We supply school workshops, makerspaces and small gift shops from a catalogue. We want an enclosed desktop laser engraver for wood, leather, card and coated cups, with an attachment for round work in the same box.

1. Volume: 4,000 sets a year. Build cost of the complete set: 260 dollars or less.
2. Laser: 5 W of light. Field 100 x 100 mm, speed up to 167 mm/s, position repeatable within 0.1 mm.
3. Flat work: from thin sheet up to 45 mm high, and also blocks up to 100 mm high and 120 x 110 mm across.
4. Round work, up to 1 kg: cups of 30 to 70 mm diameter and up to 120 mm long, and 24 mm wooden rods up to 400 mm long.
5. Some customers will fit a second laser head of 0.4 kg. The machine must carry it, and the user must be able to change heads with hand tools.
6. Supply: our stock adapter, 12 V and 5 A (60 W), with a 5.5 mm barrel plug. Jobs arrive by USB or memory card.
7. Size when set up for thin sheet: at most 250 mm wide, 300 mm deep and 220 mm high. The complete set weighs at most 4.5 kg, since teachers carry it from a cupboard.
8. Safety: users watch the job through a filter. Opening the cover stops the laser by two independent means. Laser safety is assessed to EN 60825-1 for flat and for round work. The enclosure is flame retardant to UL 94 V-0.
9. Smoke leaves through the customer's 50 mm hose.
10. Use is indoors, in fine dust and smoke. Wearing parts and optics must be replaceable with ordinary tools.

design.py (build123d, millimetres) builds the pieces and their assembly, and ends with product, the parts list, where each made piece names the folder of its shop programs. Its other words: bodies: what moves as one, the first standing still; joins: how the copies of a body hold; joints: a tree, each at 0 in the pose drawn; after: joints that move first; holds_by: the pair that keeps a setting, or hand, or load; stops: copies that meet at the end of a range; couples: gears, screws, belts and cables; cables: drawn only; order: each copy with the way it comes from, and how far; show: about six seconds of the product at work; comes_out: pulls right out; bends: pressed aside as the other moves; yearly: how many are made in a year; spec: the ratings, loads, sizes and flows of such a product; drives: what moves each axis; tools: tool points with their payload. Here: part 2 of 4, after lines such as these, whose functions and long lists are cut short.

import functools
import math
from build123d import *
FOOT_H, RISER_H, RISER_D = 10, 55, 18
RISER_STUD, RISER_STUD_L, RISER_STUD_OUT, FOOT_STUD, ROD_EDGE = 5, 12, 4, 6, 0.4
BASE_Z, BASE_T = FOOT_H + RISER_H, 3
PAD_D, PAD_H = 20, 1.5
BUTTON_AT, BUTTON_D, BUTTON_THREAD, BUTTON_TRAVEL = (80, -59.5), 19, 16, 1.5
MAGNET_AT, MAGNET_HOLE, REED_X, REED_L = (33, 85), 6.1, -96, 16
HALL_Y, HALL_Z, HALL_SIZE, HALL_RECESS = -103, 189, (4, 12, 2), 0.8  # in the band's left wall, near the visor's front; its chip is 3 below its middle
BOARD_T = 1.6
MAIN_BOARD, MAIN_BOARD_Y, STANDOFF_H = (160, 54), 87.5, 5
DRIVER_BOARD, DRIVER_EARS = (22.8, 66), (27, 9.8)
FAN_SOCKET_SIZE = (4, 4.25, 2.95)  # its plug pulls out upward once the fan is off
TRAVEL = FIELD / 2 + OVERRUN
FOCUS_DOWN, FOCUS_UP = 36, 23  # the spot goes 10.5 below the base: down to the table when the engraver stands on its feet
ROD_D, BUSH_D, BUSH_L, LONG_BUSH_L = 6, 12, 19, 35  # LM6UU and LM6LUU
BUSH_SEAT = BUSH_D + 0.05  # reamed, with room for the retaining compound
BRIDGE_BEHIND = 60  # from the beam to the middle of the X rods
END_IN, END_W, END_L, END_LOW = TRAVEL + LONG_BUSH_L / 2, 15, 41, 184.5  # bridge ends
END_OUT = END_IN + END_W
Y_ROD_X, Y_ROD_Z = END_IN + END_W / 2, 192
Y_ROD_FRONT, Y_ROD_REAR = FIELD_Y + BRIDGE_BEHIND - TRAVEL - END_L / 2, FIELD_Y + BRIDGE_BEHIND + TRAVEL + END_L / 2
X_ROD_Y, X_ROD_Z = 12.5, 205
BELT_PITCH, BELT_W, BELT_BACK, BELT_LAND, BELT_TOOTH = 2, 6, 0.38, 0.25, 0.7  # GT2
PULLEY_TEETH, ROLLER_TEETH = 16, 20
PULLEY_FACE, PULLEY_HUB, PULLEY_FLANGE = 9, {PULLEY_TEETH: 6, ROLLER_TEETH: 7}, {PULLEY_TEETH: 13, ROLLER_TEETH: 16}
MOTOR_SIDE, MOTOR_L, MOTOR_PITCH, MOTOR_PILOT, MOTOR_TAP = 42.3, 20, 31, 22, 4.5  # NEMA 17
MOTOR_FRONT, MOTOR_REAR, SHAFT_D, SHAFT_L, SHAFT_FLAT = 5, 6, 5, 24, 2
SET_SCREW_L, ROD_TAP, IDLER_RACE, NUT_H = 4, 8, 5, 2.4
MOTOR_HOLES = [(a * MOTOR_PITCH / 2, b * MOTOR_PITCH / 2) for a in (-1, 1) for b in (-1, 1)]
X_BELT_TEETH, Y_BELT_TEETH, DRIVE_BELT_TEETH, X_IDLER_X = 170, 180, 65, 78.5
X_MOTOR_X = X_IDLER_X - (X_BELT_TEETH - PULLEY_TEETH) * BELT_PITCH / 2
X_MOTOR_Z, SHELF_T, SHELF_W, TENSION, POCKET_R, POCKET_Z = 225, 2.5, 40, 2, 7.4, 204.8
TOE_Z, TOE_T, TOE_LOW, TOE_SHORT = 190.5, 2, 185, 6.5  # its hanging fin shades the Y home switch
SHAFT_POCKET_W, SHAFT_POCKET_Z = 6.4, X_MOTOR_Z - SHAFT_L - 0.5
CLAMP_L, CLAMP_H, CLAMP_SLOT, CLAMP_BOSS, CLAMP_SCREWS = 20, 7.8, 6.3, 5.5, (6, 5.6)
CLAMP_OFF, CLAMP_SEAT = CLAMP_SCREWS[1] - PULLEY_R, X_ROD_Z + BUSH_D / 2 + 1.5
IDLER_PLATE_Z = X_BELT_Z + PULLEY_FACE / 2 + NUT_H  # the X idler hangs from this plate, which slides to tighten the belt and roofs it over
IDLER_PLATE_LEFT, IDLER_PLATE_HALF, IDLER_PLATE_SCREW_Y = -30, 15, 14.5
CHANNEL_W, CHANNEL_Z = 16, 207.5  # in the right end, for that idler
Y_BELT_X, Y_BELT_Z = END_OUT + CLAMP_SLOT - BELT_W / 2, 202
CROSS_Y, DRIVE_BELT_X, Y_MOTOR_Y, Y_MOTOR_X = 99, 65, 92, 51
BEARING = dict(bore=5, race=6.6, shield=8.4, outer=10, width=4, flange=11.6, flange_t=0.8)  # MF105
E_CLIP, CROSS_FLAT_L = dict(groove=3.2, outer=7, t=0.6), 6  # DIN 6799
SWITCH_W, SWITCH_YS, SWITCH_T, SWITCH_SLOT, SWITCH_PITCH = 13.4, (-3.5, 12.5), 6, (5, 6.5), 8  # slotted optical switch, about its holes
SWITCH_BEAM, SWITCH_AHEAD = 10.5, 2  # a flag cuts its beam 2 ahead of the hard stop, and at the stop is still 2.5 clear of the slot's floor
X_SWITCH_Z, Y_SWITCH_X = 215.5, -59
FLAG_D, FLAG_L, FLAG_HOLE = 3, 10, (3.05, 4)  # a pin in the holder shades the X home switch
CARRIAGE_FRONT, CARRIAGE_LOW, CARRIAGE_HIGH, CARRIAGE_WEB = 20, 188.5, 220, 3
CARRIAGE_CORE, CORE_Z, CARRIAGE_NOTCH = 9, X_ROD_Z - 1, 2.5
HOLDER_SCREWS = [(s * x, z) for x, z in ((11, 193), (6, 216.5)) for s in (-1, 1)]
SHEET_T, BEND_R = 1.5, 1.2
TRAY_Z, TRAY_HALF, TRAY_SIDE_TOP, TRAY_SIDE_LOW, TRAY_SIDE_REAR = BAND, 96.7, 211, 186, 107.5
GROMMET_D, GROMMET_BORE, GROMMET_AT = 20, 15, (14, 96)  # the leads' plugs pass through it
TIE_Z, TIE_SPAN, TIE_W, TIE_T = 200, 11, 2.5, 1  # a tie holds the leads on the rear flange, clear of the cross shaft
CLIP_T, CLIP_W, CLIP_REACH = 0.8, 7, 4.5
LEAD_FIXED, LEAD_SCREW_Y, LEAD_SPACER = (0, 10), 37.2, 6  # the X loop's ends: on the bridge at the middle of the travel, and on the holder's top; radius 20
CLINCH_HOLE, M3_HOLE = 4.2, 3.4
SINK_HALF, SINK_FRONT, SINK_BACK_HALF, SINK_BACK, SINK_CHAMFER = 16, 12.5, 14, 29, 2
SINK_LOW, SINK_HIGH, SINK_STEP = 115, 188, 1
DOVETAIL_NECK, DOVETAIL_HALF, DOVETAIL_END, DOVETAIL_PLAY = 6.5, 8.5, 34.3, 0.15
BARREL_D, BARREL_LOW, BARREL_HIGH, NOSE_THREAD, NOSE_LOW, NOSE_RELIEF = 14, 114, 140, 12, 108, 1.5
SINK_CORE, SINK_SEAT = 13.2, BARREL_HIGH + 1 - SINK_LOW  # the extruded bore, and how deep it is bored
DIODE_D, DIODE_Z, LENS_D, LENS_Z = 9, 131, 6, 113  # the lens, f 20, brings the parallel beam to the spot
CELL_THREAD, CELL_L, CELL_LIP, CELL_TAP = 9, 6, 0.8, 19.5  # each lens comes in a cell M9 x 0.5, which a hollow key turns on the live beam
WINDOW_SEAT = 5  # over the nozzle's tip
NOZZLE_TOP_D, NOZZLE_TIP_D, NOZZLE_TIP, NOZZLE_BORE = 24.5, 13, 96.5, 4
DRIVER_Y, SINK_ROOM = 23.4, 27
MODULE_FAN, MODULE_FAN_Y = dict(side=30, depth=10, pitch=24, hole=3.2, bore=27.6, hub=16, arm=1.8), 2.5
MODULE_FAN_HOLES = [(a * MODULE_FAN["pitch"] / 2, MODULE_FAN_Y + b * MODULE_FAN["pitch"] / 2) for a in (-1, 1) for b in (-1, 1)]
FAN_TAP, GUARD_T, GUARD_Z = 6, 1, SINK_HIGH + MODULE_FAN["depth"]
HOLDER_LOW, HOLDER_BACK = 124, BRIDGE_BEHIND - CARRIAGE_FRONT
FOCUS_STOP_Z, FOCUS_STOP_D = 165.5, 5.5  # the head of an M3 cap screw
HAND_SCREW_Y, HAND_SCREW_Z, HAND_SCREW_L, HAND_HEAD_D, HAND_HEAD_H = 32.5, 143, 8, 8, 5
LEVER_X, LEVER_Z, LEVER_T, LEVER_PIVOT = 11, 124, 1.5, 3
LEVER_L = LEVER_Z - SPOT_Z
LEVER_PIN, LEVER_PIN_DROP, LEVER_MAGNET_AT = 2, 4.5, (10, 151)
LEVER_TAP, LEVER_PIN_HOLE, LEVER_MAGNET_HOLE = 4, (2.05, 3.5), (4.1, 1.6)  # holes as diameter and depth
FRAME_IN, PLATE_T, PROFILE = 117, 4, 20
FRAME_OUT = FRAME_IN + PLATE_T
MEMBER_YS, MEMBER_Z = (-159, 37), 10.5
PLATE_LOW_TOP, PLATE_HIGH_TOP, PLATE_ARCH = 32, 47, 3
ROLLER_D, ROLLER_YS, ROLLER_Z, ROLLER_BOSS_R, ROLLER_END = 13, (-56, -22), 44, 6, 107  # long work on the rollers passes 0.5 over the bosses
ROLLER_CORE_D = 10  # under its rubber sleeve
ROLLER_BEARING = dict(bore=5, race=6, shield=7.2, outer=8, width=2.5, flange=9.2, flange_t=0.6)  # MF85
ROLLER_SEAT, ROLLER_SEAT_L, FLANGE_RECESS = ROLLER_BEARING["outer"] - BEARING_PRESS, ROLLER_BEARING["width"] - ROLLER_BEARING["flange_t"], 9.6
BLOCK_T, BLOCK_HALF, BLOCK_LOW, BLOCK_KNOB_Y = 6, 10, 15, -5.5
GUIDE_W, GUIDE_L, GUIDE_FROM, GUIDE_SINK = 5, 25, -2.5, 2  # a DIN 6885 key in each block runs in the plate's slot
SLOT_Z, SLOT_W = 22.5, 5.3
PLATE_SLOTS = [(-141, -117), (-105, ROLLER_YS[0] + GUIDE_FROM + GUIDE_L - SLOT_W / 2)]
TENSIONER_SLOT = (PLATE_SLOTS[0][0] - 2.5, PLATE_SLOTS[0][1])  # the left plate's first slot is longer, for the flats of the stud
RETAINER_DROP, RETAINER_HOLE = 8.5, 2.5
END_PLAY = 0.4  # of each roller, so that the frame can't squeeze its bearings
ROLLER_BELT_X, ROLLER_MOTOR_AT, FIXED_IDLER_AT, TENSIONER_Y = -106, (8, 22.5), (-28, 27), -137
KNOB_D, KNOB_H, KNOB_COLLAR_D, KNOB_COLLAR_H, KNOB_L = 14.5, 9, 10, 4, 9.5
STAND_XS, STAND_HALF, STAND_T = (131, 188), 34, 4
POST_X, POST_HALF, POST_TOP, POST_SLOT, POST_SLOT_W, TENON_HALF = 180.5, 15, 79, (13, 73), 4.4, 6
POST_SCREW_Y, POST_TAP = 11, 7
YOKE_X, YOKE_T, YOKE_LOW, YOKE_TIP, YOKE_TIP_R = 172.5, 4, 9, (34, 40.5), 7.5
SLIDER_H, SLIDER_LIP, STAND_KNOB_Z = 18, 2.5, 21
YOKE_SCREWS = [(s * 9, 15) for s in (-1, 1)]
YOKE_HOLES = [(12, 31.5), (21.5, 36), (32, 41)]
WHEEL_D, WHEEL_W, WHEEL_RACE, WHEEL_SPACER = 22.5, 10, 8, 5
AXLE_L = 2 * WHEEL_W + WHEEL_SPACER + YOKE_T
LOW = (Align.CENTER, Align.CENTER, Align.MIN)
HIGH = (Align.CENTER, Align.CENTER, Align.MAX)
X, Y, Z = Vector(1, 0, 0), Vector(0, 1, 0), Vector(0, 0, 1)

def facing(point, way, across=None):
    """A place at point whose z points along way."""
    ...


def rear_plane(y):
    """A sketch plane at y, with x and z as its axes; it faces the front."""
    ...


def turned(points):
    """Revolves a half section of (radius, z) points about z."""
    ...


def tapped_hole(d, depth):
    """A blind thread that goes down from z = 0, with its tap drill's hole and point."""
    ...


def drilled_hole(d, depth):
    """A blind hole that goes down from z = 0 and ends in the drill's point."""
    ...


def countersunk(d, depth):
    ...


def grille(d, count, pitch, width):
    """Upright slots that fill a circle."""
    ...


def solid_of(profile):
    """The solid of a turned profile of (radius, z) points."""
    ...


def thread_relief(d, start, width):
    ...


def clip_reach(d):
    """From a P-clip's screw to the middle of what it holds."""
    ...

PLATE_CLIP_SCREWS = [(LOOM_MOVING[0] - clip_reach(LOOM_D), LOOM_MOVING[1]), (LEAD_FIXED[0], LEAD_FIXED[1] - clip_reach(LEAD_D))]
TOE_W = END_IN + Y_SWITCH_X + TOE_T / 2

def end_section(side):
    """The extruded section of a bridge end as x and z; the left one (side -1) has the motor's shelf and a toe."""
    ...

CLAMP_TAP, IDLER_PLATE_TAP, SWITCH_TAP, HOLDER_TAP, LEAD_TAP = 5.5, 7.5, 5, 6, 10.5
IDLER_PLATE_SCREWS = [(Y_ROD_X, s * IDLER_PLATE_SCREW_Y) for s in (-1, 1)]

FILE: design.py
FLAG_OUT, FLAG_Y = FLAG_L - FLAG_HOLE[1], BRIDGE_BEHIND - END_L / 2 - SWITCH_T / 2
X_SWITCH_X = SWITCH_AHEAD - SWITCH_BEAM - (TRAVEL + SINK_BACK_HALF + FLAG_OUT)
X_SWITCH_AT = [(X_SWITCH_X, X_SWITCH_Z + s * SWITCH_PITCH / 2) for s in (-1, 1)]


def bridge_end(side):
    with BuildPart() as end:
        extrude(Plane.XZ * end_section(side), amount=END_L / 2, both=True)
        with Locations(facing((side * Y_ROD_X, END_L / 2, Y_ROD_Z), Y), facing((side * Y_ROD_X, -END_L / 2, Y_ROD_Z), -Y)):
            CounterSinkHole(BUSH_SEAT / 2, BUSH_D / 2 + 0.3, END_L / 2, 90)
        with Locations(*[facing((side * END_OUT, s * X_ROD_Y, X_ROD_Z), X * side) for s in (-1, 1)]):
            Hole(ROD_D / 2, END_W)
        with Locations(*[facing((side * Y_ROD_X, s * END_L / 2, X_ROD_Z), Y * s) for s in (-1, 1)]):  # set screws on the X rods
            Hole(1.5, END_L / 2 - X_ROD_Y)
        with Locations(*[facing((side * END_OUT, s * CLAMP_SCREWS[0], Y_BELT_Z + CLAMP_OFF), X * side) for s in (-1, 1)]):
            add(tapped_hole(3, CLAMP_TAP), mode=Mode.SUBTRACT)
    return end.part


def pulley_pocket(run_out=0.0):
    """Room for the X pulley. It opens through the inner face at its full width, so that both runs of the belt pass clear"""
    with BuildSketch(Plane.XY.offset(POCKET_Z)) as pocket:
        with Locations((X_MOTOR_X, 0)):
            Circle(POCKET_R)
            Rectangle(-END_IN - X_MOTOR_X + run_out, 2 * POCKET_R, align=(Align.MIN, Align.CENTER))
    return pocket.sketch


def make_left_end():
    with BuildPart() as end:
        add(bridge_end(-1))
        with Locations((X_MOTOR_X, 0, X_MOTOR_Z)):
            Hole(MOTOR_PILOT / 2 + 0.05, SHELF_T)
            Hole(SHAFT_POCKET_W / 2, X_MOTOR_Z - SHAFT_POCKET_Z)  # room for the shaft's end
            with Locations(*MOTOR_HOLES):
                Hole(M3_HOLE / 2, SHELF_T)
        extrude(pulley_pocket(), amount=X_MOTOR_Z - POCKET_Z, dir=Z, mode=Mode.SUBTRACT)
        with Locations((-END_IN, -END_L / 2, TOE_LOW)):  # carriage and holder pass the toe
            Box(TOE_W, TOE_SHORT, TOE_Z + TOE_T - TOE_LOW, align=Align.MIN, mode=Mode.SUBTRACT)
        with Locations(*[facing((x, -END_L / 2, z), -Y) for x, z in X_SWITCH_AT]):
            add(tapped_hole(3, SWITCH_TAP), mode=Mode.SUBTRACT)
    return end.part


def make_right_end():
    with BuildPart() as end:
        add(bridge_end(1))
        with Locations((Y_ROD_X, 0, CHANNEL_Z)):
            Box(END_W, CHANNEL_W, IDLER_PLATE_Z - CHANNEL_Z, align=LOW, mode=Mode.SUBTRACT)
        with Locations(*[(x, y, IDLER_PLATE_Z) for x, y in IDLER_PLATE_SCREWS]):
            add(tapped_hole(3, IDLER_PLATE_TAP), mode=Mode.SUBTRACT)
    return end.part


def idler_plate_outline():
    half = [(IDLER_PLATE_LEFT, IDLER_PLATE_HALF), (END_IN - 6, IDLER_PLATE_HALF), (END_IN, END_L / 2), (END_OUT, END_L / 2)]
    with BuildSketch() as outline:
        Polygon(*[(x, -y) for x, y in half], *half[::-1], align=None)
        fillet(outline.vertices(), 3)
        with Locations(*IDLER_PLATE_SCREWS):  # the slots tighten the X belt; their screws are driven from above
            SlotCenterToCenter(2 * TENSION, M3_HOLE, mode=Mode.SUBTRACT)
        with Locations((X_IDLER_X, 0)):
            Circle(1.6, mode=Mode.SUBTRACT)
    return outline.sketch


def make_idler_plate():
    with BuildPart() as plate:
        extrude(idler_plate_outline(), amount=SHEET_T, dir=Z)
        with Locations(*[(x, y, SHEET_T) for x, y in PLATE_CLIP_SCREWS]):
            Hole(1.5)
    return plate.part


def carriage_section():
    """As y and z, without the bores for the bushes."""
    half = CLAMP_SEAT - X_ROD_Z
    with BuildSketch() as section:
        with Locations((0, X_ROD_Z)):
            RectangleRounded(2 * (X_ROD_Y + half), 2 * half, 4)
        with Locations((-CARRIAGE_FRONT, CARRIAGE_LOW)):  # flange for the holder
            Rectangle(CARRIAGE_WEB, CARRIAGE_HIGH - CARRIAGE_LOW, align=(Align.MIN, Align.MIN))
        with Locations((0, CORE_Z)):
            RectangleRounded(CARRIAGE_CORE, CARRIAGE_CORE, 1.5, mode=Mode.SUBTRACT)
    return section.sketch


def make_carriage():
    with BuildPart() as carriage:
        extrude(Plane.YZ * carriage_section(), amount=LONG_BUSH_L / 2, both=True)
        with Locations(*[facing((LONG_BUSH_L / 2, s * X_ROD_Y, X_ROD_Z), X) for s in (-1, 1)]):
            CounterSinkHole(BUSH_SEAT / 2, BUSH_D / 2 + 0.3, counter_sink_angle=90)
        with Locations((-LONG_BUSH_L / 2, 0, CORE_Z)):  # room for the motor's pulley
            Box(CARRIAGE_NOTCH, CARRIAGE_CORE, CLAMP_SEAT - CORE_Z, align=(Align.MIN, Align.CENTER, Align.MIN), mode=Mode.SUBTRACT)
        with Locations(*[(s * CLAMP_SCREWS[0], CLAMP_OFF, CLAMP_SEAT) for s in (-1, 1)]):
            Hole(1.5, CLAMP_SEAT - X_ROD_Z)
        with Locations(*[facing((x, -CARRIAGE_FRONT, z), -Y) for x, z in HOLDER_SCREWS]):
            Hole(M3_HOLE / 2, CARRIAGE_WEB)
    return carriage.part


def dovetail(play=0.0):
    """The slide on the heat sink's back; the hand screw bears on its upright land."""
    flank = DOVETAIL_HALF - DOVETAIL_NECK
    half = [(DOVETAIL_NECK + play, SINK_BACK - 1), (DOVETAIL_NECK + play, SINK_BACK + 0.5 - play / 2), (DOVETAIL_HALF + play, SINK_BACK + 0.5 + flank * 0.75 - play / 2), (DOVETAIL_HALF + play, DOVETAIL_END + play)]
    with BuildSketch() as tail:
        Polygon(*half, *[(-x, y) for x, y in half[::-1]], align=None)
    return tail.sketch


def holder_section():
    with BuildSketch() as section:
        with Locations((0, HOLDER_BACK)):
            RectangleRounded(2 * SINK_BACK_HALF, HOLDER_BACK - SINK_BACK - DOVETAIL_PLAY, 0.6, align=(Align.CENTER, Align.MAX))
        add(dovetail(DOVETAIL_PLAY), mode=Mode.SUBTRACT)
    return section.sketch


FOCUS_SLOT = (FOCUS_STOP_Z - FOCUS_DOWN + 0.2, FOCUS_STOP_Z + FOCUS_UP - 0.2)  # centres of its ends


def make_holder():
    with BuildPart() as holder:
        extrude(Plane.XY.offset(HOLDER_LOW) * holder_section(), amount=CARRIAGE_HIGH - HOLDER_LOW, dir=Z)
        with BuildSketch(rear_plane(HOLDER_BACK)):  # its ends stop the focus slide
            with Locations((0, sum(FOCUS_SLOT) / 2)):
                SlotCenterToCenter(FOCUS_SLOT[1] - FOCUS_SLOT[0], FOCUS_STOP_D + 0.4, rotation=90)
        extrude(amount=HOLDER_BACK - DOVETAIL_END, mode=Mode.SUBTRACT)
        with Locations(*[facing((x, HOLDER_BACK, z), Y) for x, z in HOLDER_SCREWS[:2]]):
            add(tapped_hole(3, HOLDER_TAP), mode=Mode.SUBTRACT)
        with Locations(*[facing((x, HOLDER_BACK, z), Y) for x, z in HOLDER_SCREWS[2:]]):  # through
            Hole(1.5, HOLDER_BACK - DOVETAIL_END)
        with Locations((0, LEAD_SCREW_Y, CARRIAGE_HIGH)):  # for the lead's clip
            add(tapped_hole(3, LEAD_TAP), mode=Mode.SUBTRACT)
        with Locations(facing((-SINK_BACK_HALF, FLAG_Y, X_SWITCH_Z), -X)):
            add(drilled_hole(*FLAG_HOLE), mode=Mode.SUBTRACT)
        with Locations(facing((SINK_BACK_HALF, HAND_SCREW_Y, HAND_SCREW_Z), X)):
            Hole(1.5, SINK_BACK_HALF - DOVETAIL_NECK)
    return holder.part


def make_belt_clamp():
    """The belt's pitch line runs along x through the toothed slot; screwed down, the slot's open side is shut."""
    with BuildPart() as clamp:
        with BuildSketch():
            RectangleRounded(CLAMP_L, 5.2, 0.6)
        extrude(amount=CLAMP_H, taper=0.5)
        with BuildSketch():
            with Locations(*[(s * CLAMP_SCREWS[0], CLAMP_SCREWS[1]) for s in (-1, 1)]):
                Circle(3.2)
                Rectangle(6.4, CLAMP_SCREWS[1] - 2, align=(Align.CENTER, Align.MAX))
        extrude(amount=CLAMP_BOSS, taper=0.5)
        with Locations(*[(s * CLAMP_SCREWS[0], CLAMP_SCREWS[1], CLAMP_BOSS) for s in (-1, 1)]):
            Hole(1.65)
        with BuildSketch():
            with Locations((0, -BELT_BACK)):
                Rectangle(CLAMP_L, BELT_BACK + BELT_LAND + 0.3, align=(Align.CENTER, Align.MIN))
            with Locations((0, BELT_LAND + 0.1)):
                with GridLocations(BELT_PITCH, 0, CLAMP_L // BELT_PITCH, 1):
                    Circle(BELT_TOOTH - 0.05)
        extrude(amount=CLAMP_SLOT, mode=Mode.SUBTRACT)
    return clamp.part


CROSS_GROOVE, GROOVE_W = TRAY_HALF + BEARING["flange_t"], E_CLIP["t"] + 0.05  # the bearings go in from outside, and E-clips keep them there
CROSS_HALF = CROSS_GROOVE + GROOVE_W + 0.8
CROSS_FLATS = [x - (PULLEY_FACE + PULLEY_HUB[PULLEY_TEETH]) / 2 for x in (DRIVE_BELT_X, Y_BELT_X)]  # the left pulley has none: it is set when the bridge stands square


def make_cross_shaft():
    with BuildPart() as shaft:
        Cylinder(SHAFT_D / 2, 2 * CROSS_HALF)
        chamfer(shaft.edges().filter_by(GeomType.CIRCLE), 0.3)
        with Locations((0, 0, CROSS_GROOVE), (0, 0, -CROSS_GROOVE - GROOVE_W)):
            add(make_ring(E_CLIP["groove"], SHAFT_D + 1, GROOVE_W), mode=Mode.SUBTRACT)
        with Locations(*[(SHAFT_FLAT, 0, z) for z in CROSS_FLATS]):
            Box(SHAFT_D, SHAFT_D, CROSS_FLAT_L, align=(Align.MIN, Align.CENTER, Align.CENTER), mode=Mode.SUBTRACT)
    return shaft.part


# ---------------------------------------------------------------- laser module


def sink_section():
    """The heat sink's extruded section: ribs outside; bore, air ways and the driver's room inside."""
    with BuildSketch() as section:
        Rectangle(2 * SINK_HALF, 2 * SINK_FRONT)
        chamfer(section.vertices(), SINK_CHAMFER)
        with Locations((0, SINK_BACK)):
            Rectangle(2 * SINK_BACK_HALF, SINK_BACK - SINK_FRONT + 1, align=(Align.CENTER, Align.MAX))
        add(dovetail())
        Circle(SINK_CORE / 2, mode=Mode.SUBTRACT)
        with Locations(*[(x, -SINK_FRONT) for x in (-11.5, -8.5, -5.5, 2.5, 5.5)]):
            Rectangle(1.2, 1.6, mode=Mode.SUBTRACT)
        with Locations(*[(s * x, y) for s in (-1, 1) for x, y in ((SINK_HALF, -7.5), (SINK_HALF, -4.5), (SINK_HALF, 4.5), (SINK_HALF, 7.5), (SINK_BACK_HALF, 18), (SINK_BACK_HALF, 20.5))]):
            Rectangle(1.6, 1.2, mode=Mode.SUBTRACT)
        with Locations(*[(s * 11.5, y) for s in (-1, 1) for y in (-3, 2.2, 7.4)]):
            RectangleRounded(4, 3.8, 0.6, mode=Mode.SUBTRACT)
        for half, front, back in ((9, 11, 20), (10.4, 18, SINK_ROOM), (DRIVER_BOARD[0] / 2 + 0.3, DRIVER_Y - 0.15, DRIVER_Y + BOARD_T + 0.15)):
            with Locations((0, (front + back) / 2)):
                Rectangle(2 * half, back - front, mode=Mode.SUBTRACT)
        with Locations((0, 9)):  # way for the diode's wires
            Rectangle(5, 7, mode=Mode.SUBTRACT)
    return section.sketch


def make_heat_sink():
    with BuildPart() as sink:
        extrude(Plane.XY.offset(SINK_LOW) * sink_section(), amount=SINK_HIGH - SINK_LOW, dir=Z)
        with Locations((0, SINK_FRONT, SINK_LOW)):  # the narrower rear part ends higher
            Box(2 * SINK_HALF, DOVETAIL_END, SINK_STEP, align=(Align.CENTER, Align.MIN, Align.MIN), mode=Mode.SUBTRACT)
        with Locations(facing((0, 0, SINK_LOW), -Z)):
            Hole(BARREL_D / 2, SINK_SEAT)
        with Locations(*[(x, y, SINK_HIGH) for x, y in MODULE_FAN_HOLES]):
            add(tapped_hole(2.5, FAN_TAP), mode=Mode.SUBTRACT)
        with Locations(facing((0, DOVETAIL_END, FOCUS_STOP_Z), Y)):
            Hole(1.5, DOVETAIL_END - DRIVER_Y - BOARD_T)
        with Locations(facing((LEVER_X, -SINK_FRONT, LEVER_Z), -Y)):
            add(tapped_hole(2, LEVER_TAP), mode=Mode.SUBTRACT)
        with Locations(facing((LEVER_X, -SINK_FRONT, LEVER_Z - LEVER_PIN_DROP), -Y)):
            add(drilled_hole(*LEVER_PIN_HOLE), mode=Mode.SUBTRACT)
        with Locations(facing((LEVER_MAGNET_AT[0], -SINK_FRONT, LEVER_MAGNET_AT[1]), -Y)):
            add(drilled_hole(*LEVER_MAGNET_HOLE), mode=Mode.SUBTRACT)
    return sink.part


def barrel_profile():
    r, nose = BARREL_D / 2 + 0.02, NOSE_THREAD / 2
    return [(nose - 0.6, NOSE_LOW), (nose, NOSE_LOW + 0.6), (nose, BARREL_LOW), (r, BARREL_LOW), (r, BARREL_HIGH - 0.6), (r - 0.6, BARREL_HIGH)]


BARREL_WAY, DIODE_PRESS = 7, 0.05  # the diode's flange is pressed into the brass, which takes its heat
DIODE_SEAT = [(DIODE_D / 2 + 0.3, BARREL_HIGH), (DIODE_D / 2 + 0.3, DIODE_Z + 2.5), ((DIODE_D - DIODE_PRESS) / 2, DIODE_Z + 2), ((DIODE_D - DIODE_PRESS) / 2, DIODE_Z), (BARREL_WAY / 2, DIODE_Z)]


def make_diode_barrel():
    with BuildPart() as barrel:
        add(solid_of(barrel_profile()))
        add(solid_of([*DIODE_SEAT, (BARREL_WAY / 2, NOSE_LOW)]), mode=Mode.SUBTRACT)
        with Locations(facing((0, 0, NOSE_LOW), -Z)):
            add(tapped_hole(CELL_THREAD, CELL_TAP), mode=Mode.SUBTRACT)
        add(thread_relief(NOSE_THREAD, BARREL_LOW - NOSE_RELIEF, NOSE_RELIEF), mode=Mode.SUBTRACT)
    return barrel.part


NOZZLE_H, NOZZLE_RIM, NOZZLE_TAP = BARREL_LOW - NOZZLE_TIP, 1, 7
WINDOW_BORE = [(LENS_D / 2 + 0.05, NOZZLE_H - NOZZLE_TAP), (LENS_D / 2 + 0.05, WINDOW_SEAT), (NOZZLE_BORE / 2, WINDOW_SEAT)]


def make_nozzle():
    with BuildPart() as nozzle:
        add(solid_of([(NOZZLE_TIP_D / 2, 0), (NOZZLE_TOP_D / 2, NOZZLE_H - NOZZLE_RIM), (NOZZLE_TOP_D / 2, NOZZLE_H)]))
        with Locations((0, 0, NOZZLE_H)):
            Hole(NOZZLE_BORE / 2)
            add(tapped_hole(NOSE_THREAD, NOZZLE_TAP), mode=Mode.SUBTRACT)
        add(solid_of(WINDOW_BORE[:2]), mode=Mode.SUBTRACT)  # the window comes off with the nozzle
    return nozzle.part


def guard_outline():
    with BuildSketch() as guard:
        with Locations((0, -SINK_FRONT)):
            RectangleRounded(2 * SINK_HALF - 1, SINK_BACK + SINK_FRONT - 1, 2, align=(Align.CENTER, Align.MIN))
        with Locations((0, MODULE_FAN_Y)):
            add(grille(MODULE_FAN["bore"] - 1, 5, 5.2, 3.8), mode=Mode.SUBTRACT)
        with Locations(*MODULE_FAN_HOLES):
            Circle(1.45, mode=Mode.SUBTRACT)
        with Locations((0, DRIVER_Y - 1.5)):  # the laser lead's plug
            RectangleRounded(12, 8, 1, mode=Mode.SUBTRACT)
    return guard.sketch


def make_fan_guard():
    with BuildPart() as guard:
        extrude(guard_outline(), amount=GUARD_T)
    return guard.part


def lever_outline():
    """The focus gauge about its pivot, folded up. Its heel meets the pin when folded, its arm when swung down."""
    pin = LEVER_PIN / 2
    with BuildSketch() as lever:
        Polygon((pin, -LEVER_PIN_DROP - 1), (4.4, -LEVER_PIN_DROP - 1), (4.4, 19), (7.8, 23.6), (6, 26), (3.6, 23.6), (3.6, LEVER_L - 4), (2, LEVER_L), (-0.6, LEVER_L), (-1.4, LEVER_L - 4.5), (pin, LEVER_L - 8), align=None)
        fillet([v for v in lever.vertices() if v.Y > 20], 0.8)
        Circle(3.2)
        Circle(LEVER_PIVOT / 2 + 0.1, mode=Mode.SUBTRACT)
    return lever.sketch


def make_focus_lever():
    with BuildPart() as lever:
        extrude(lever_outline(), amount=LEVER_T, dir=Z)
    return lever.part


def hand_screw_profile():
    r = HAND_HEAD_D / 2
    return [(1.1, -HAND_SCREW_L), (1.5, 0.4 - HAND_SCREW_L), (1.5, 0), (r - 0.4, 0), (r, 0.4), (r, HAND_HEAD_H - 0.4), (r - 0.4, HAND_HEAD_H)]


def make_hand_screw():
    with BuildPart() as screw:
        add(solid_of(hand_screw_profile()))
    return screw.part


# ---------------------------------------------------------------- rotary roller and tail support


def member_section():
    """20 x 20 profile with V slots of 6, each with a drilling line in its floor; its top is closed."""
    half = PROFILE / 2
    slot = [(4.6, half), (3.1, half - 1.5), (3.1, half - 1.8), (5.5, half - 1.8), (5.5, 6.5), (2.9, 3.9), (0.6, 3.9)]
    with BuildSketch() as section:
        RectangleRounded(PROFILE, PROFILE, 1)
        with PolarLocations(0, 4):
            Polygon(*slot[::-1], *[(-x, y) for x, y in slot], (0, 3.5), align=None, mode=Mode.SUBTRACT)
        with Locations((0, half)):
            Rectangle(half, 1.8, align=(Align.CENTER, Align.MAX))
        Circle(2.1, mode=Mode.SUBTRACT)
    return section.sketch


MEMBER_TAP = 12


def make_cross_member():
    with BuildPart() as member:
        extrude(member_section(), amount=FRAME_IN, both=True)
        with Locations((0, 0, FRAME_IN), facing((0, 0, -FRAME_IN), -Z)):
            Hole(2.5, MEMBER_TAP)
    return member.part

def plate_outline(side):
    """An end plate as y and z; side -1 is the left one."""
    front, rear, boss = MEMBER_YS[0] - PROFILE / 2, MEMBER_YS[1] + PROFILE / 2, ROLLER_YS[1] - ROLLER_BOSS_R
    peak = ROLLER_Z + ROLLER_BOSS_R
    with BuildSketch() as plate:
        Polygon((front, 0), (front + 18, 0), (front + 21, PLATE_ARCH), (rear - 24, PLATE_ARCH), (rear - 21, 0), (rear - 1.5, 0), (rear, 1.5), (rear, PLATE_HIGH_TOP - 3), (rear - 3, PLATE_HIGH_TOP),
                (boss + 22, PLATE_HIGH_TOP), (boss + 19, peak), (boss, peak), (boss, PLATE_LOW_TOP), (front + 3, PLATE_LOW_TOP), (front, PLATE_LOW_TOP - 3), align=None)
        fillet(plate.vertices().sort_by_distance((boss, peak, 0))[0], ROLLER_BOSS_R)
        fillet(plate.vertices().sort_by_distance((boss, PLATE_LOW_TOP, 0))[0], 2)
        for a, b in (PLATE_SLOTS[0] if side > 0 else TENSIONER_SLOT, PLATE_SLOTS[1]):
            with Locations(((a + b) / 2, SLOT_Z)):
                SlotCenterToCenter(b - a, SLOT_W, mode=Mode.SUBTRACT)
        with Locations((rear - 11, PLATE_HIGH_TOP - 5)):  # for a cable tie
            SlotOverall(11, 5, mode=Mode.SUBTRACT)
        with Locations(ROLLER_MOTOR_AT):
            Circle(MOTOR_PILOT / 2 + 0.2, mode=Mode.SUBTRACT)
        with Locations(FIXED_IDLER_AT):
            Circle(2.25, mode=Mode.SUBTRACT)
    return plate.sketch


ROLLER_MOTOR_HOLES = [(ROLLER_MOTOR_AT[0] + y, ROLLER_MOTOR_AT[1] + z) for y, z in MOTOR_HOLES]


def end_plate(side):
    """Drawn as on the right."""
    with BuildPart() as plate:
        extrude(Plane.YZ * plate_outline(side), amount=PLATE_T, dir=X)
        with Locations(facing((0, ROLLER_YS[1], ROLLER_Z), -X)):
            CounterBoreHole(ROLLER_SEAT / 2, FLANGE_RECESS / 2, PLATE_T - ROLLER_SEAT_L)
        with Locations(Plane.YZ.offset(PLATE_T)):
            with Locations((ROLLER_YS[1], ROLLER_Z - RETAINER_DROP)):
                Hole(RETAINER_HOLE / 2)
            with Locations(*ROLLER_MOTOR_HOLES):
                Hole(M3_HOLE / 2)
            with Locations(*[(y, MEMBER_Z) for y in MEMBER_YS]):
                add(countersunk(5, PLATE_T), mode=Mode.SUBTRACT)
    return plate.part


def make_right_plate():
    return end_plate(1)


def make_left_plate():
    with BuildPart() as plate:
        add(mirror(end_plate(-1), Plane.YZ, mode=Mode.PRIVATE))
    return plate.part


def block_outline():
    """A bearing block as y, from the roller's axis, and z."""
    shoulder = ROLLER_Z - RETAINER_DROP - 0.5
    with BuildSketch() as block:
        Polygon((-BLOCK_HALF, BLOCK_LOW), (BLOCK_HALF, BLOCK_LOW), (BLOCK_HALF, shoulder), (ROLLER_BOSS_R, shoulder + 3), (ROLLER_BOSS_R, ROLLER_Z), (-ROLLER_BOSS_R, ROLLER_Z), (-ROLLER_BOSS_R, shoulder + 3), (-BLOCK_HALF, shoulder), align=None)
        fillet(block.vertices().group_by(Axis.Y)[0], 2)
        with Locations((0, ROLLER_Z)):
            Circle(ROLLER_BOSS_R)
    return block.sketch


def keyway():
    """As y and z; it runs out at the block's rear edge."""
    with BuildSketch() as way:
        with Locations((GUIDE_FROM + GUIDE_L / 2, SLOT_Z)):
            SlotCenterToCenter(GUIDE_L - GUIDE_W, GUIDE_W + 0.04)
    return way.sketch


def make_right_block():
    with BuildPart() as block:
        extrude(Plane.YZ * block_outline(), amount=BLOCK_T, dir=-X)
        with Locations(facing((-BLOCK_T, 0, ROLLER_Z), -X)):
            CounterBoreHole(ROLLER_SEAT / 2, FLANGE_RECESS / 2, BLOCK_T - ROLLER_SEAT_L)
        with Locations(Plane.YZ):
            with Locations((0, ROLLER_Z - RETAINER_DROP)):
                Hole(RETAINER_HOLE / 2)
            with Locations((BLOCK_KNOB_Y, SLOT_Z)):
                Hole(2)
        extrude(Plane.YZ * keyway(), amount=GUIDE_SINK, dir=-X, mode=Mode.SUBTRACT)
    return block.part


def make_left_block():
    with BuildPart() as block:
        add(mirror(make_right_block(), Plane.YZ, mode=Mode.PRIVATE))
    return block.part


ROLLER_START = ROLLER_BELT_X + PULLEY_FACE / 2 + PULLEY_HUB[ROLLER_TEETH]
BEARING_FACES = [outside - ROLLER_BEARING["width"] for outside in (FRAME_IN, FRAME_OUT)]  # inner faces: front roller, rear roller
SPACER_LS = [face + ROLLER_BELT_X - PULLEY_FACE / 2 for face in BEARING_FACES]
SLEEVE_L = ROLLER_END - ROLLER_START


def roller_profile(face):
    """The long journal takes the pulley; face: the inner face of the bearing at the other end."""
    r, collar, journal, end = ROLLER_CORE_D / 2, ROLLER_BEARING["race"] / 2, SHAFT_D / 2, face + ROLLER_BEARING["width"]
    return [(journal - 0.3, -end), (journal, 0.3 - end), (journal, ROLLER_START), (r - 0.4, ROLLER_START), (r, ROLLER_START + 0.4), (r, ROLLER_END - 0.4), (r - 0.4, ROLLER_END),
            (collar, ROLLER_END), (collar, face - END_PLAY), (journal, face - END_PLAY), (journal, end - 0.3), (journal - 0.3, end)]


def make_roller_sleeve():
    """Rubber tube; it grips the work."""
    return make_ring(ROLLER_CORE_D, ROLLER_D, SLEEVE_L)


def make_front_roller():
    with BuildPart() as roller:
        add(solid_of(roller_profile(BEARING_FACES[0])))
    return roller.part


def make_rear_roller():
    with BuildPart() as roller:
        add(solid_of(roller_profile(BEARING_FACES[1])))
    return roller.part


STUD_D, STUD_TAPS, STUD_COLLAR = 8, (6, 6), FRAME_IN + ROLLER_BELT_X - PULLEY_FACE / 2
STUD_L = STUD_COLLAR + PULLEY_FACE - 0.2


TONGUE_W, TONGUE_L = SLOT_W - 0.2, 3  # the tensioner's stud has two flats that run in the slot


def stud_profile(foot=0):
    r, journal = STUD_D / 2, SHAFT_D / 2 - 0.01
    return [(journal - 0.2, STUD_L), (journal, STUD_L - 0.2), (journal, STUD_COLLAR), (r - 0.8, STUD_COLLAR), (r, STUD_COLLAR - 0.8), (r, 0.3 - foot), (r - 0.3, -foot)]


def roller_stud(foot):
    """It stands on the plate at z = 0, and its foot reaches that far into it."""
    with BuildPart() as stud:
        add(solid_of(stud_profile(foot)))
        with Locations(facing((0, 0, -foot), -Z)):
            add(tapped_hole(4, STUD_TAPS[0] + foot), mode=Mode.SUBTRACT)
        with Locations((0, 0, STUD_L)):
            add(tapped_hole(3, STUD_TAPS[1]), mode=Mode.SUBTRACT)
    return stud.part


def make_idler_stud():
    return roller_stud(0)


def make_tensioner_stud():
    with BuildPart() as stud:
        add(roller_stud(TONGUE_L))
        with GridLocations(0, TONGUE_W + STUD_D, 1, 2):
            Box(STUD_D, STUD_D, TONGUE_L, align=HIGH, mode=Mode.SUBTRACT)
    return stud.part


AXLE_THREAD_L = 5


def knob_profile(length):
    """A knob with an M4 shank; its collar bears at z = 0."""
    r, collar, top = KNOB_D / 2, KNOB_COLLAR_D / 2, KNOB_COLLAR_H + KNOB_H
    return [(1.5, -length), (2, 0.5 - length), (2, 0), (collar, 0), (collar, KNOB_COLLAR_H), (r - 0.6, KNOB_COLLAR_H), (r, KNOB_COLLAR_H + 0.6), (r, top - 0.6), (r - 0.6, top)]


def make_knob():
    with BuildPart() as knob:
        add(solid_of(knob_profile(KNOB_L)))
    return knob.part


def make_wheel_axle():
    with BuildPart() as axle:
        add(solid_of(knob_profile(AXLE_L)))
    return axle.part


def stand_outline():
    left, right = STAND_XS
    half = [(right, STAND_HALF - 20), (right - 2, STAND_HALF - 17), (right - 2, STAND_HALF), (left + 7, STAND_HALF), (left, STAND_HALF - 7), (left, STAND_HALF - 17), (left + 4, STAND_HALF - 20)]
    with BuildSketch() as outline:
        Polygon(*half, *[(x, -y) for x, y in half[::-1]], align=None)
        fillet([v for v in outline.vertices() if abs(v.Y) == STAND_HALF], 2)
        with Locations((POST_X + STAND_T / 2, 0)):  # mortise for the post
            Rectangle(STAND_T + 0.3, 2 * TENON_HALF + 0.4, mode=Mode.SUBTRACT)
    return outline.sketch


POST_SCREW_AT = [(POST_X + STAND_T / 2, s * POST_SCREW_Y) for s in (-1, 1)]


def make_support_base():
    with BuildPart() as base:
        extrude(stand_outline(), amount=STAND_T, dir=Z)
        with Locations(*[facing((x, y, 0), -Z) for x, y in POST_SCREW_AT]):
            add(countersunk(2, STAND_T), mode=Mode.SUBTRACT)
    return base.part


def post_outline():
    with BuildSketch() as post:
        with Locations((0, STAND_T)):
            Rectangle(2 * POST_HALF, POST_TOP - STAND_T, align=(Align.CENTER, Align.MIN))
            fillet(post.vertices().group_by(Axis.Y)[-1], 4)
            Rectangle(2 * TENON_HALF, STAND_T - 0.3, align=(Align.CENTER, Align.MAX))
        with Locations((0, sum(POST_SLOT) / 2)):
            SlotCenterToCenter(POST_SLOT[1] - POST_SLOT[0], POST_SLOT_W, rotation=90, mode=Mode.SUBTRACT)
    return post.sketch


def make_support_post():
    with BuildPart() as post:
        extrude(Plane.YZ.offset(POST_X) * post_outline(), amount=STAND_T, dir=X)
        with Locations(*[facing((x, y, STAND_T), -Z) for x, y in POST_SCREW_AT]):
            add(tapped_hole(2, POST_TAP), mode=Mode.SUBTRACT)
    return post.part


def slider_section():
    with BuildSketch() as section:
        with Locations((YOKE_X + YOKE_T, 0)):
            RectangleRounded(POST_X + SLIDER_LIP - YOKE_X - YOKE_T, 2 * (POST_HALF + SLIDER_LIP), 0.5, align=(Align.MIN, Align.CENTER))
        with Locations((POST_X, 0)):
            Rectangle(STAND_T, 2 * POST_HALF + 0.5, align=(Align.MIN, Align.CENTER), mode=Mode.SUBTRACT)
    return section.sketch


def make_slider():
    with BuildPart() as slider:
        extrude(Plane.XY.offset(YOKE_LOW) * slider_section(), amount=SLIDER_H, dir=Z)
        with Locations(Plane.YZ.offset(POST_X)):
            with Locations((0, STAND_KNOB_Z)):
                Hole(2)
            with Locations(*YOKE_SCREWS):
                Hole(1.5)
    return slider.part


def yoke_outline():
    (tip_y, tip_z), tail = YOKE_TIP, POST_HALF + SLIDER_LIP
    half = [(tail, YOKE_LOW), (tail, 24), (tip_y + 3.3, tip_z - 6.7), (tip_y - 2.8, tip_z + 6.9)]
    with BuildSketch() as yoke:
        Polygon(*half, (0, 35), *[(-y, z) for y, z in half[::-1]], align=None)
        fillet(yoke.vertices().sort_by_distance((0, 35, 0))[0], 10)
        with Locations((-tip_y, tip_z), (tip_y, tip_z)):
            Circle(YOKE_TIP_R)
        with Locations(*YOKE_SCREWS):
            Circle(1.7, mode=Mode.SUBTRACT)
        with Locations((0, STAND_KNOB_Z)):  # room for the knob's tip
            Circle(2.5, mode=Mode.SUBTRACT)
    return yoke.sketch


YOKE_TAPS = [(s * y, z) for y, z in YOKE_HOLES for s in (-1, 1)]


def make_yoke():
    with BuildPart() as yoke:
        extrude(Plane.YZ.offset(YOKE_X) * yoke_outline(), amount=YOKE_T, dir=X)
        with Locations(Plane.YZ.offset(YOKE_X + YOKE_T)):
            with Locations(*YOKE_TAPS):
                Hole(2)
    return yoke.part


# ---------------------------------------------------------------- standard parts

HEADS = {  # thread: diameter and height of the head
    "ISO7380": {3: (5.7, 1.65), 4: (7.6, 2.2)},
    "ISO4762": {3: (5.5, 3)},
    "ISO7045": {2.5: (5, 2.1)},
    "TAPPING": {2.9: (5.5, 2.4), 3.5: (6.6, 2.9)},
    "ISO10642": {2: (4.48, 1.24), 3: (6.72, 1.86), 5: (11.2, 3.1)},
}


@functools.cache
def make_screw(kind, d, length):
    across, high = HEADS[kind][d]
    r, tip = d / 2, 0.8 * d if kind == "TAPPING" else 0.12 * d
    shank = [(0, -length), (0.1 * d if kind == "TAPPING" else r - tip, -length), (r, tip - length)]
    with BuildPart() as screw:
        if kind == "ISO10642":
            add(turned([*shank, (r, -high), (across / 2, 0), (0, 0)]))
            top = 0
        elif kind == "ISO4762":
            add(turned([*shank, (r, 0), (across / 2, 0), (across / 2, 0.9 * high), (0.45 * across, high), (0, high)]))
            top = high
        else:
            add(turned([*shank, (r, 0), (across / 2, 0), (across / 2, 0.2 * high), (0.42 * across, 0.6 * high), (0.25 * across, high), (0, high)]))
            top = high
        with BuildSketch(Plane.XY.offset(top)):
            if kind in ("ISO7045", "TAPPING"):
                Rectangle(0.9 * d, 0.25 * d)
                Rectangle(0.25 * d, 0.9 * d)
            else:
                RegularPolygon((0.42 if kind == "ISO4762" else 0.32) * d, 6, major_radius=False)
        extrude(amount=-0.6 * high, mode=Mode.SUBTRACT)
    return screw.part


def make_set_screw(d, length):
    with BuildPart() as screw:
        add(turned([(0, -length), (0.38 * d, -length), (d / 2, 0.12 * d - length), (d / 2, 0), (0, 0)]))
        with BuildSketch():
            RegularPolygon(d / 4, 6, major_radius=False)
        extrude(amount=-d / 2, mode=Mode.SUBTRACT)
    return screw.part


def make_shoulder_screw(d, length, thread, thread_l, head, high):
    with BuildPart() as screw:
        add(turned([(0, -thread_l), (thread / 2 - 0.3, -thread_l), (thread / 2, 0.3 - thread_l), (thread / 2, 0), (d / 2, 0), (d / 2, length), (head / 2, length),
                    (head / 2, length + high - 0.3), (head / 2 - 0.3, length + high), (0, length + high)]))
        with BuildSketch(Plane.XY.offset(length + high)):
            RegularPolygon(d / 4, 6, major_radius=False)
        extrude(amount=-high / 2, mode=Mode.SUBTRACT)
    return screw.part


def make_ring(bore, outer, length, start=0):
    """Washers, spacers, inserts and bushes."""
    with BuildPart() as ring:
        with BuildSketch(Plane.XY.offset(start)):
            Circle(outer / 2)
            Circle(bore / 2, mode=Mode.SUBTRACT)
        extrude(amount=length)
    return ring.part


def make_spacer(length):
    """For an M3 screw."""
    with BuildPart() as sleeve:
        Cylinder(3, length, align=LOW)
        chamfer(sleeve.edges().filter_by(GeomType.CIRCLE), 0.2)
        Cylinder(1.6, length, align=LOW, mode=Mode.SUBTRACT)
        chamfer(sleeve.edges().filter_by(GeomType.CIRCLE).sort_by(SortBy.RADIUS)[:2], 0.15)
    return sleeve.part


def make_pin(d, length, edge):
    """Dowel pins, magnets, plain rods and panes."""
    with BuildPart() as pin:
        Cylinder(d / 2, length, align=LOW)
        chamfer(pin.edges().filter_by(GeomType.CIRCLE), edge)
    return pin.part


def make_nut(d, flats, high):
    with BuildPart() as nut:
        with BuildSketch():
            RegularPolygon(flats / 2, 6, major_radius=False)
            Circle(d / 2, mode=Mode.SUBTRACT)
        extrude(amount=high)
    return nut.part


def make_clinch_nut():
    with BuildPart() as nut:
        add(turned([(1.5, -0.9), (CLINCH_HOLE / 2, -0.9), (CLINCH_HOLE / 2, 0), (3.15, 0), (3.15, 1.5), (1.5, 1.5)]))
    return nut.part


def make_standoff():
    with BuildPart() as standoff:
        with BuildSketch():
            RegularPolygon(2.75, 6, major_radius=False)
        extrude(amount=STANDOFF_H)
        Cylinder(1.5, BASE_T, align=HIGH)
        with Locations((0, 0, STANDOFF_H)):
            Hole(1.5, STANDOFF_H - 0.8)
    return standoff.part


def make_wave_washer(inner, outer, sheet, high):
    """Three waves, at their working height."""
    wave, turns = (high - sheet) / 2, [math.radians(10 * k) for k in range(36)]
    rims = [Edge.make_spline([(d / 2 * math.cos(a), d / 2 * math.sin(a), wave + wave * math.cos(3 * a)) for a in turns], periodic=True) for d in (inner, outer)]
    with BuildPart() as washer:
        extrude(Face.make_surface_from_curves(*rims), amount=sheet, dir=Z)
    return washer.part


def make_race(bore, outer, width):
    """The inner ring of a ball bearing."""
    with BuildPart() as race:
        add(make_ring(bore, outer, width))
        chamfer(race.edges().filter_by(GeomType.CIRCLE).sort_by(SortBy.RADIUS)[:2], 0.15)
    return race.part


def make_grommet():
    bore, seat = GROMMET_BORE / 2, GROMMET_D / 2
    with BuildPart() as grommet:
        add(turned([(bore, -2), (seat + 1.9, -2), (seat + 2.5, 0), (seat, 0), (seat, SHEET_T), (seat + 2.5, SHEET_T), (seat + 1.9, SHEET_T + 2), (bore, SHEET_T + 2)]))
    return grommet.part


def make_e_clip():
    """It is open toward +x."""
    with BuildPart() as clip:
        add(make_ring(E_CLIP["groove"], E_CLIP["outer"], E_CLIP["t"]))
        Box(E_CLIP["outer"], 0.84 * E_CLIP["groove"], E_CLIP["t"], align=(Align.MIN, Align.CENTER, Align.MIN), mode=Mode.SUBTRACT)
    return clip.part


def make_parallel_key():
    with BuildPart() as key:
        with BuildSketch():
            SlotOverall(GUIDE_L, GUIDE_W)
        extrude(amount=GUIDE_W)
        chamfer(key.edges().group_by(Axis.Z)[0] + key.edges().group_by(Axis.Z)[-1], 0.3)
    return key.part


def make_tie(width, depth, r):
    """A cable tie, drawn tight about z; its head lies at +x, -y."""
    with BuildPart() as tie:
        with BuildSketch():
            RectangleRounded(width + 2 * TIE_T, depth + 2 * TIE_T, r + TIE_T)
            RectangleRounded(width, depth, r, mode=Mode.SUBTRACT)
        extrude(amount=TIE_W / 2, both=True)
        with Locations((width / 2, r - depth / 2, 0)):
            Box(3.6, 5, 4.7, align=(Align.MIN, Align.CENTER, Align.CENTER))
    return tie.part


def make_p_clip(d):
    """Its tab lies on z = 0 about the screw; the lead runs along y."""
    r = d / 2 + CLIP_T
    with BuildPart() as clip:
        with BuildSketch(Plane.XZ):
            with Locations((-3.5, 0)):
                Rectangle(clip_reach(d) + 3.5, 2 * CLIP_T, align=(Align.MIN, Align.MIN))
            with Locations((clip_reach(d), r)):
                Circle(r)
                Circle(d / 2, mode=Mode.SUBTRACT)
        extrude(amount=CLIP_W / 2, both=True)
        Hole(1.6)
    return clip.part


def make_roof_clip():
    """It sticks under z = 0; the wires run along y."""
    with BuildPart() as clip:
        Box(12, 12, 1.2, align=HIGH)
        with BuildSketch(Plane.XZ):
            Polygon((-4.6, 0), (-4.6, -5.6), (3.8, -5.6), (3.8, -3.4), (3, -4.4), (-3.4, -4.4), (-3.4, 0), align=None)
        extrude(amount=3, both=True)
    return clip.part


def make_foot():
    r, stud = RISER_D / 2, RISER_STUD / 2
    with BuildPart() as foot:
        add(turned([(0, 0), (r - 1, 0), (r, 1), (r, FOOT_H), (stud, FOOT_H), (stud, FOOT_H + FOOT_STUD), (0, FOOT_H + FOOT_STUD)]))
    return foot.part


def make_pad():
    with BuildPart() as pad:
        Cone(0.42 * PAD_D, PAD_D / 2, PAD_H, align=HIGH)
    return pad.part


Y_ROD_L = Y_ROD_REAR - Y_ROD_FRONT + 2 * SHEET_T


def make_y_rod():
    with BuildPart() as rod:
        add(make_pin(ROD_D, Y_ROD_L, 0.5))
        with Locations((0, 0, Y_ROD_L), facing((0, 0, 0), -Z)):
            Hole(1.5, ROD_TAP)
    return rod.part


def make_ball_bush(length):
    bore, r = ROD_D / 2 + 0.02, BUSH_D / 2
    with BuildPart() as bush:
        add(turned([(bore, 0), (r - 0.3, 0), (r, 0.3), (r, length - 0.3), (r - 0.3, length), (bore, length)]))
    return bush.part


def make_bearing_outer(size):
    """Its flange lies on z = 0."""
    outer, flange, shield, bore, lip, width = size["outer"] / 2, size["flange"] / 2, size["shield"] / 2, size["race"] / 2 + 0.05, size["flange_t"], size["width"]
    with BuildPart() as ring:
        add(turned([(bore, 0.2), (shield, 0.2), (shield, 0), (flange, 0), (flange, lip), (outer, lip), (outer, width - 0.15), (outer - 0.15, width), (shield, width), (shield, width - 0.2), (bore, width - 0.2)]))
    return ring.part


# ---------------------------------------------------------------- bought units


def motor_block(top, tall):
    with BuildSketch(Plane.XY.offset(top)) as square:
        Rectangle(MOTOR_SIDE, MOTOR_SIDE)
        chamfer(square.vertices(), 4.5)
    return extrude(square.sketch, amount=-tall, mode=Mode.PRIVATE)


def make_motor_caps():
    """The flange lies on z = 0; the leads leave at -y."""
    with BuildPart() as caps:
        add(motor_block(0, MOTOR_FRONT))
        Cylinder(MOTOR_PILOT / 2, 2, align=LOW)
        with Locations((0, 0, 2)):
            Hole(SHAFT_D / 2 + 0.05, MOTOR_FRONT + 1)
        with Locations(*MOTOR_HOLES):
            Hole(1.5, MOTOR_TAP)
        add(motor_block(MOTOR_REAR - MOTOR_L, MOTOR_REAR))
        with Locations(*[(x, y, -MOTOR_L) for x, y in MOTOR_HOLES]):
            Cylinder(2.8, 1.2, align=LOW, mode=Mode.SUBTRACT)
    return caps.part


def make_motor_stator():
    with BuildPart() as stator:
        add(motor_block(-MOTOR_FRONT, MOTOR_L - MOTOR_FRONT - MOTOR_REAR))
    return stator.part


def make_motor_shaft():
    """Its flat faces +x."""
    with BuildPart() as shaft:
        add(turned([(0, 1.2 - MOTOR_FRONT), (SHAFT_D / 2, 1.2 - MOTOR_FRONT), (SHAFT_D / 2, SHAFT_L - 0.3), (SHAFT_D / 2 - 0.3, SHAFT_L), (0, SHAFT_L)]))
        with Locations((SHAFT_FLAT, 0, SHAFT_L)):
            Box(SHAFT_D, SHAFT_D, 15, align=(Align.MIN, Align.CENTER, Align.MAX), mode=Mode.SUBTRACT)
    return shaft.part


@functools.cache
def toothed(teeth):
    """A GT2 wheel's section, with a groove on +x."""
    r = teeth * BELT_PITCH / math.tau - BELT_LAND
    with BuildSketch() as section:
        Circle(r)
        with PolarLocations(r, teeth):
            Polygon((0.2, 0.85), (-0.5, 0.52), (-0.78, 0.25), (-0.78, -0.25), (-0.5, -0.52), (0.2, -0.85), align=None, mode=Mode.SUBTRACT)
    return section.sketch


def make_pulley(teeth):
    """The belt runs on z = 0 and the hub lies below; set screws along x and y."""
    half, hub, r = PULLEY_FACE / 2, PULLEY_HUB[teeth], PULLEY_FLANGE[teeth] / 2
    with BuildPart() as pulley:
        extrude(Pos(0, 0, 1 - half) * toothed(teeth), amount=2 * half - 2)
        with Locations((0, 0, half)):
            Cylinder(r, 1, align=HIGH)
        with Locations((0, 0, 1 - half)):
            Cylinder(r, hub + 1, align=HIGH)
        with Locations(facing((0, 0, -half - hub), -Z)):
            CounterSinkHole(SHAFT_D / 2, SHAFT_D / 2 + 0.2, counter_sink_angle=90)
        with Locations(*[facing(way * r - Z * (half + hub / 2), way) for way in (X, Y)]):
            Hole(1.5, r)
    return pulley.part


def make_idler(section, flange, race):
    half = PULLEY_FACE / 2 - 0.3
    with BuildPart() as wheel:
        extrude(Pos(0, 0, 0.8 - half) * section, amount=2 * half - 1.6)
        with Locations((0, 0, half - 0.4), (0, 0, 0.4 - half)):
            Cylinder(flange / 2, 0.8)
        Hole(race / 2 + 0.05)
    return wheel.part


def make_v_wheel():
    r, half = WHEEL_D / 2, WHEEL_W / 2 - 0.2
    with BuildPart() as wheel:
        add(turned([(WHEEL_RACE / 2 + 0.05, -half), (r - 2, -half), (r, 2 - half), (r, half - 2), (r - 2, half), (WHEEL_RACE / 2 + 0.05, half)]))
    return wheel.part


def belt_course(wheels):
    """The pitch line, anticlockwise round wheels given as (x, y, radius); a negative radius lies on the belt's back.
    For each run and the arc after it: the run's wheel, heading and length, then the arc's wheel and length."""
    pairs = list(zip(wheels, wheels[1:] + wheels[:1]))
    spans = [math.dist(a[:2], b[:2]) for a, b in pairs]
    headings = [math.atan2(b[1] - a[1], b[0] - a[0]) + math.asin((a[2] - b[2]) / span) for (a, b), span in zip(pairs, spans)]
    return [(a, heading, math.sqrt(span**2 - (a[2] - b[2]) ** 2), b, abs(b[2]) * (math.copysign(1, b[2]) * (after - heading) % math.tau))
            for (a, b), span, heading, after in zip(pairs, spans, headings, headings[1:] + headings[:1])]


def belt_length(wheels):
    return sum(run + arc for _, _, run, _, arc in belt_course(wheels))


def belt_point(wheels, s, out):
    """The point that lies s along the belt and that far out from its pitch line."""
    s %= belt_length(wheels)
    for a, heading, run, b, arc in belt_course(wheels):
        if s <= run + arc + 1e-9:
            (x, y, r), h, along = (a, heading, s) if s <= run else (b, heading + (s - run) / b[2], 0)
            return x + (r + out) * math.sin(h) + along * math.cos(h), y - (r + out) * math.cos(h) + along * math.sin(h)
        s -= run + arc


def belt_teeth(wheels, clamp):
    """Where the teeth lie along the belt; the middle of the clamp is between two."""
    count = round(belt_length(wheels) / BELT_PITCH)
    return [clamp + (k + 0.5) * belt_length(wheels) / count for k in range(count)]


def belt_phase(wheels, groove):
    """Where a belt's clamp would lie if a tooth is to meet the second wheel's groove at that angle."""
    _, heading, run, (_, _, r), _ = belt_course(wheels)[0]
    return run + r * (groove - heading + math.pi / 2) - BELT_PITCH / 2


def wheel_place(plane, wheels, k, clamp=0, hub_up=False):
    """Wheel k of a belt that runs in the plane, turned so that a groove takes a tooth."""
    x, y, r = wheels[k]
    tx, ty = min((belt_point(wheels, s, 0) for s in belt_teeth(wheels, clamp)), key=lambda p: math.dist(p, (x, y)))
    return plane.location * Pos(x, y) * Rot(0, 0, math.degrees(math.atan2(ty - y, tx - x))) * Rot(180 if hub_up else 0, 0, 0)


def make_belt(wheels, clamp=0):
    """An endless belt; the middle of its clamp lies that far along the first run."""
    flank = [(-0.68, 0), (-0.48, 0.47), (-0.22, BELT_TOOTH), (0.22, BELT_TOOTH), (0.48, 0.47), (0.68, 0)]
    low = Pos(0, 0, -BELT_W / 2)
    teeth = Wire.make_polygon([belt_point(wheels, s + u, -BELT_LAND - depth) for s in belt_teeth(wheels, clamp) for u, depth in flank])
    with BuildLine() as back:
        s = 0
        for _, _, run, _, arc in belt_course(wheels):
            Line(*[belt_point(wheels, s + u, BELT_BACK) for u in (0, run)])
            ThreePointArc(*[belt_point(wheels, s + run + u, BELT_BACK) for u in (0, arc / 2, arc)])
            s += run + arc
    return extrude(Face(low * back.wire(), [low * teeth]), amount=BELT_W, dir=Z, clean=False)


def make_fan_frame(fan):
    """Its outlet lies on z = 0."""
    holes = [(a * fan["pitch"] / 2, b * fan["pitch"] / 2) for a in (-1, 1) for b in (-1, 1)]
    with BuildPart() as frame:
        with BuildSketch():
            RectangleRounded(fan["side"], fan["side"], 0.42 * (fan["side"] - fan["pitch"]))
            Circle(fan["bore"] / 2, mode=Mode.SUBTRACT)
            with Locations(*holes):
                Circle(fan["hole"] / 2, mode=Mode.SUBTRACT)
        extrude(amount=fan["depth"])
        with BuildSketch():
            Circle(fan["hub"] / 2)
            with PolarLocations(0, 3, -90):
                Rectangle(fan["bore"] / 2 + 0.5, 3.4, align=(Align.MIN, Align.CENTER))
        extrude(amount=fan["arm"])
        Cylinder(1, fan["depth"] - 3, align=LOW)
    return frame.part


def make_fan_rotor(fan):
    low, high, tip = fan["arm"] + 0.4, fan["depth"] - 0.5, fan["bore"] / 2 - 0.8
    with BuildPart() as rotor:
        with BuildSketch(Plane.YZ) as blade:
            with Locations((0, (low + high) / 2)):
                Rectangle(1.3 * (high - low - 1), 0.8, rotation=45)
        with PolarLocations(0, 7):
            add(extrude(blade.sketch, amount=tip, mode=Mode.PRIVATE))
        with Locations((0, 0, low)):
            Cylinder(fan["hub"] / 2, high - low, align=LOW)
            Cylinder(tip, high - low, align=LOW, mode=Mode.INTERSECT)
        Cylinder(1.04, fan["depth"] - 2.9, align=LOW, mode=Mode.SUBTRACT)
    return rotor.part


def make_home_switch():
    """Its side lies on z = 0 about the middle of its holes; the slot opens toward +y."""
    back, tips = SWITCH_YS
    with BuildPart() as case:
        with BuildSketch():
            with Locations((0, tips)):
                Rectangle(SWITCH_W, tips - back, align=(Align.CENTER, Align.MAX))
                Rectangle(*SWITCH_SLOT, align=(Align.CENTER, Align.MAX), mode=Mode.SUBTRACT)
            with Locations((-SWITCH_PITCH / 2, 0), (SWITCH_PITCH / 2, 0)):
                Circle(1.6, mode=Mode.SUBTRACT)
        extrude(amount=SWITCH_T)
    return case.part


def make_button_body():
    r, barrel = BUTTON_D / 2, BUTTON_THREAD / 2
    with BuildPart() as body:
        add(turned([(0, -15), (barrel - 1, -15), (barrel - 1, -9), (barrel, -9), (barrel, 0), (r, 0), (r, 0.5), (r - 0.6, 1), (barrel - 0.9, 1), (barrel - 0.9, -1.5 - BUTTON_TRAVEL), (0, -1.5 - BUTTON_TRAVEL)]))
        with Locations((-3, 0, -15), (3, 0, -15)):
            Box(0.5, 2.8, 4, align=HIGH)
    return body.part


def make_reed_switch():
    with BuildPart() as reed:
        Box(5, REED_L, 4, align=LOW)
    return reed.part


def make_hall_switch():
    with BuildPart() as hall:
        Box(*HALL_SIZE, align=LOW)
    return hall.part


def make_fan_socket():
    """It stands on the driver board at z = 0, and the plug goes in from +y."""
    with BuildPart() as fan_socket:
        Box(*FAN_SOCKET_SIZE, align=LOW)
    return fan_socket.part


def make_diode():
    """A 9 mm can; its flange lies on z = 0 and it shines down."""
    with BuildPart() as diode:
        add(turned([(0, -3.5), (3.3, -3.5), (3.3, 0), (DIODE_D / 2, 0), (DIODE_D / 2, 1.5), (0, 1.5)]))
        with Locations((-1.27, 0, 1.5), (1.27, 0, 1.5)):
            Cylinder(0.3, 7, align=LOW)
    return diode.part


def make_lens(d, edge, radius):
    """Plano-convex; its flat face lies on z = 0."""
    crown = (0, edge + radius - math.sqrt(radius**2 - (d / 2) ** 2))
    with BuildPart() as lens:
        with BuildSketch(Plane.XZ) as section:
            with BuildLine():
                Polyline(crown, (0, 0), (d / 2, 0), (d / 2, edge))
                RadiusArc((d / 2, edge), crown, -radius)
            make_face()
        revolve(section.sketch, Axis.Z)
    return lens.part


def make_lens_cell(d):
    """The flat face of its lens lies on z = 0; the slots for the key are at the other end."""
    r, end = CELL_THREAD / 2, CELL_L - CELL_LIP
    with BuildPart() as cell:
        add(turned([(d / 2 - 0.4, -CELL_LIP), (r - 0.3, -CELL_LIP), (r, 0.3 - CELL_LIP), (r, end), (d / 2, end), (d / 2, 0), (d / 2 - 0.4, 0)]))
        with Locations((0, 0, end)):
            Box(CELL_THREAD, 1, 1, align=HIGH, mode=Mode.SUBTRACT)
    return cell.part
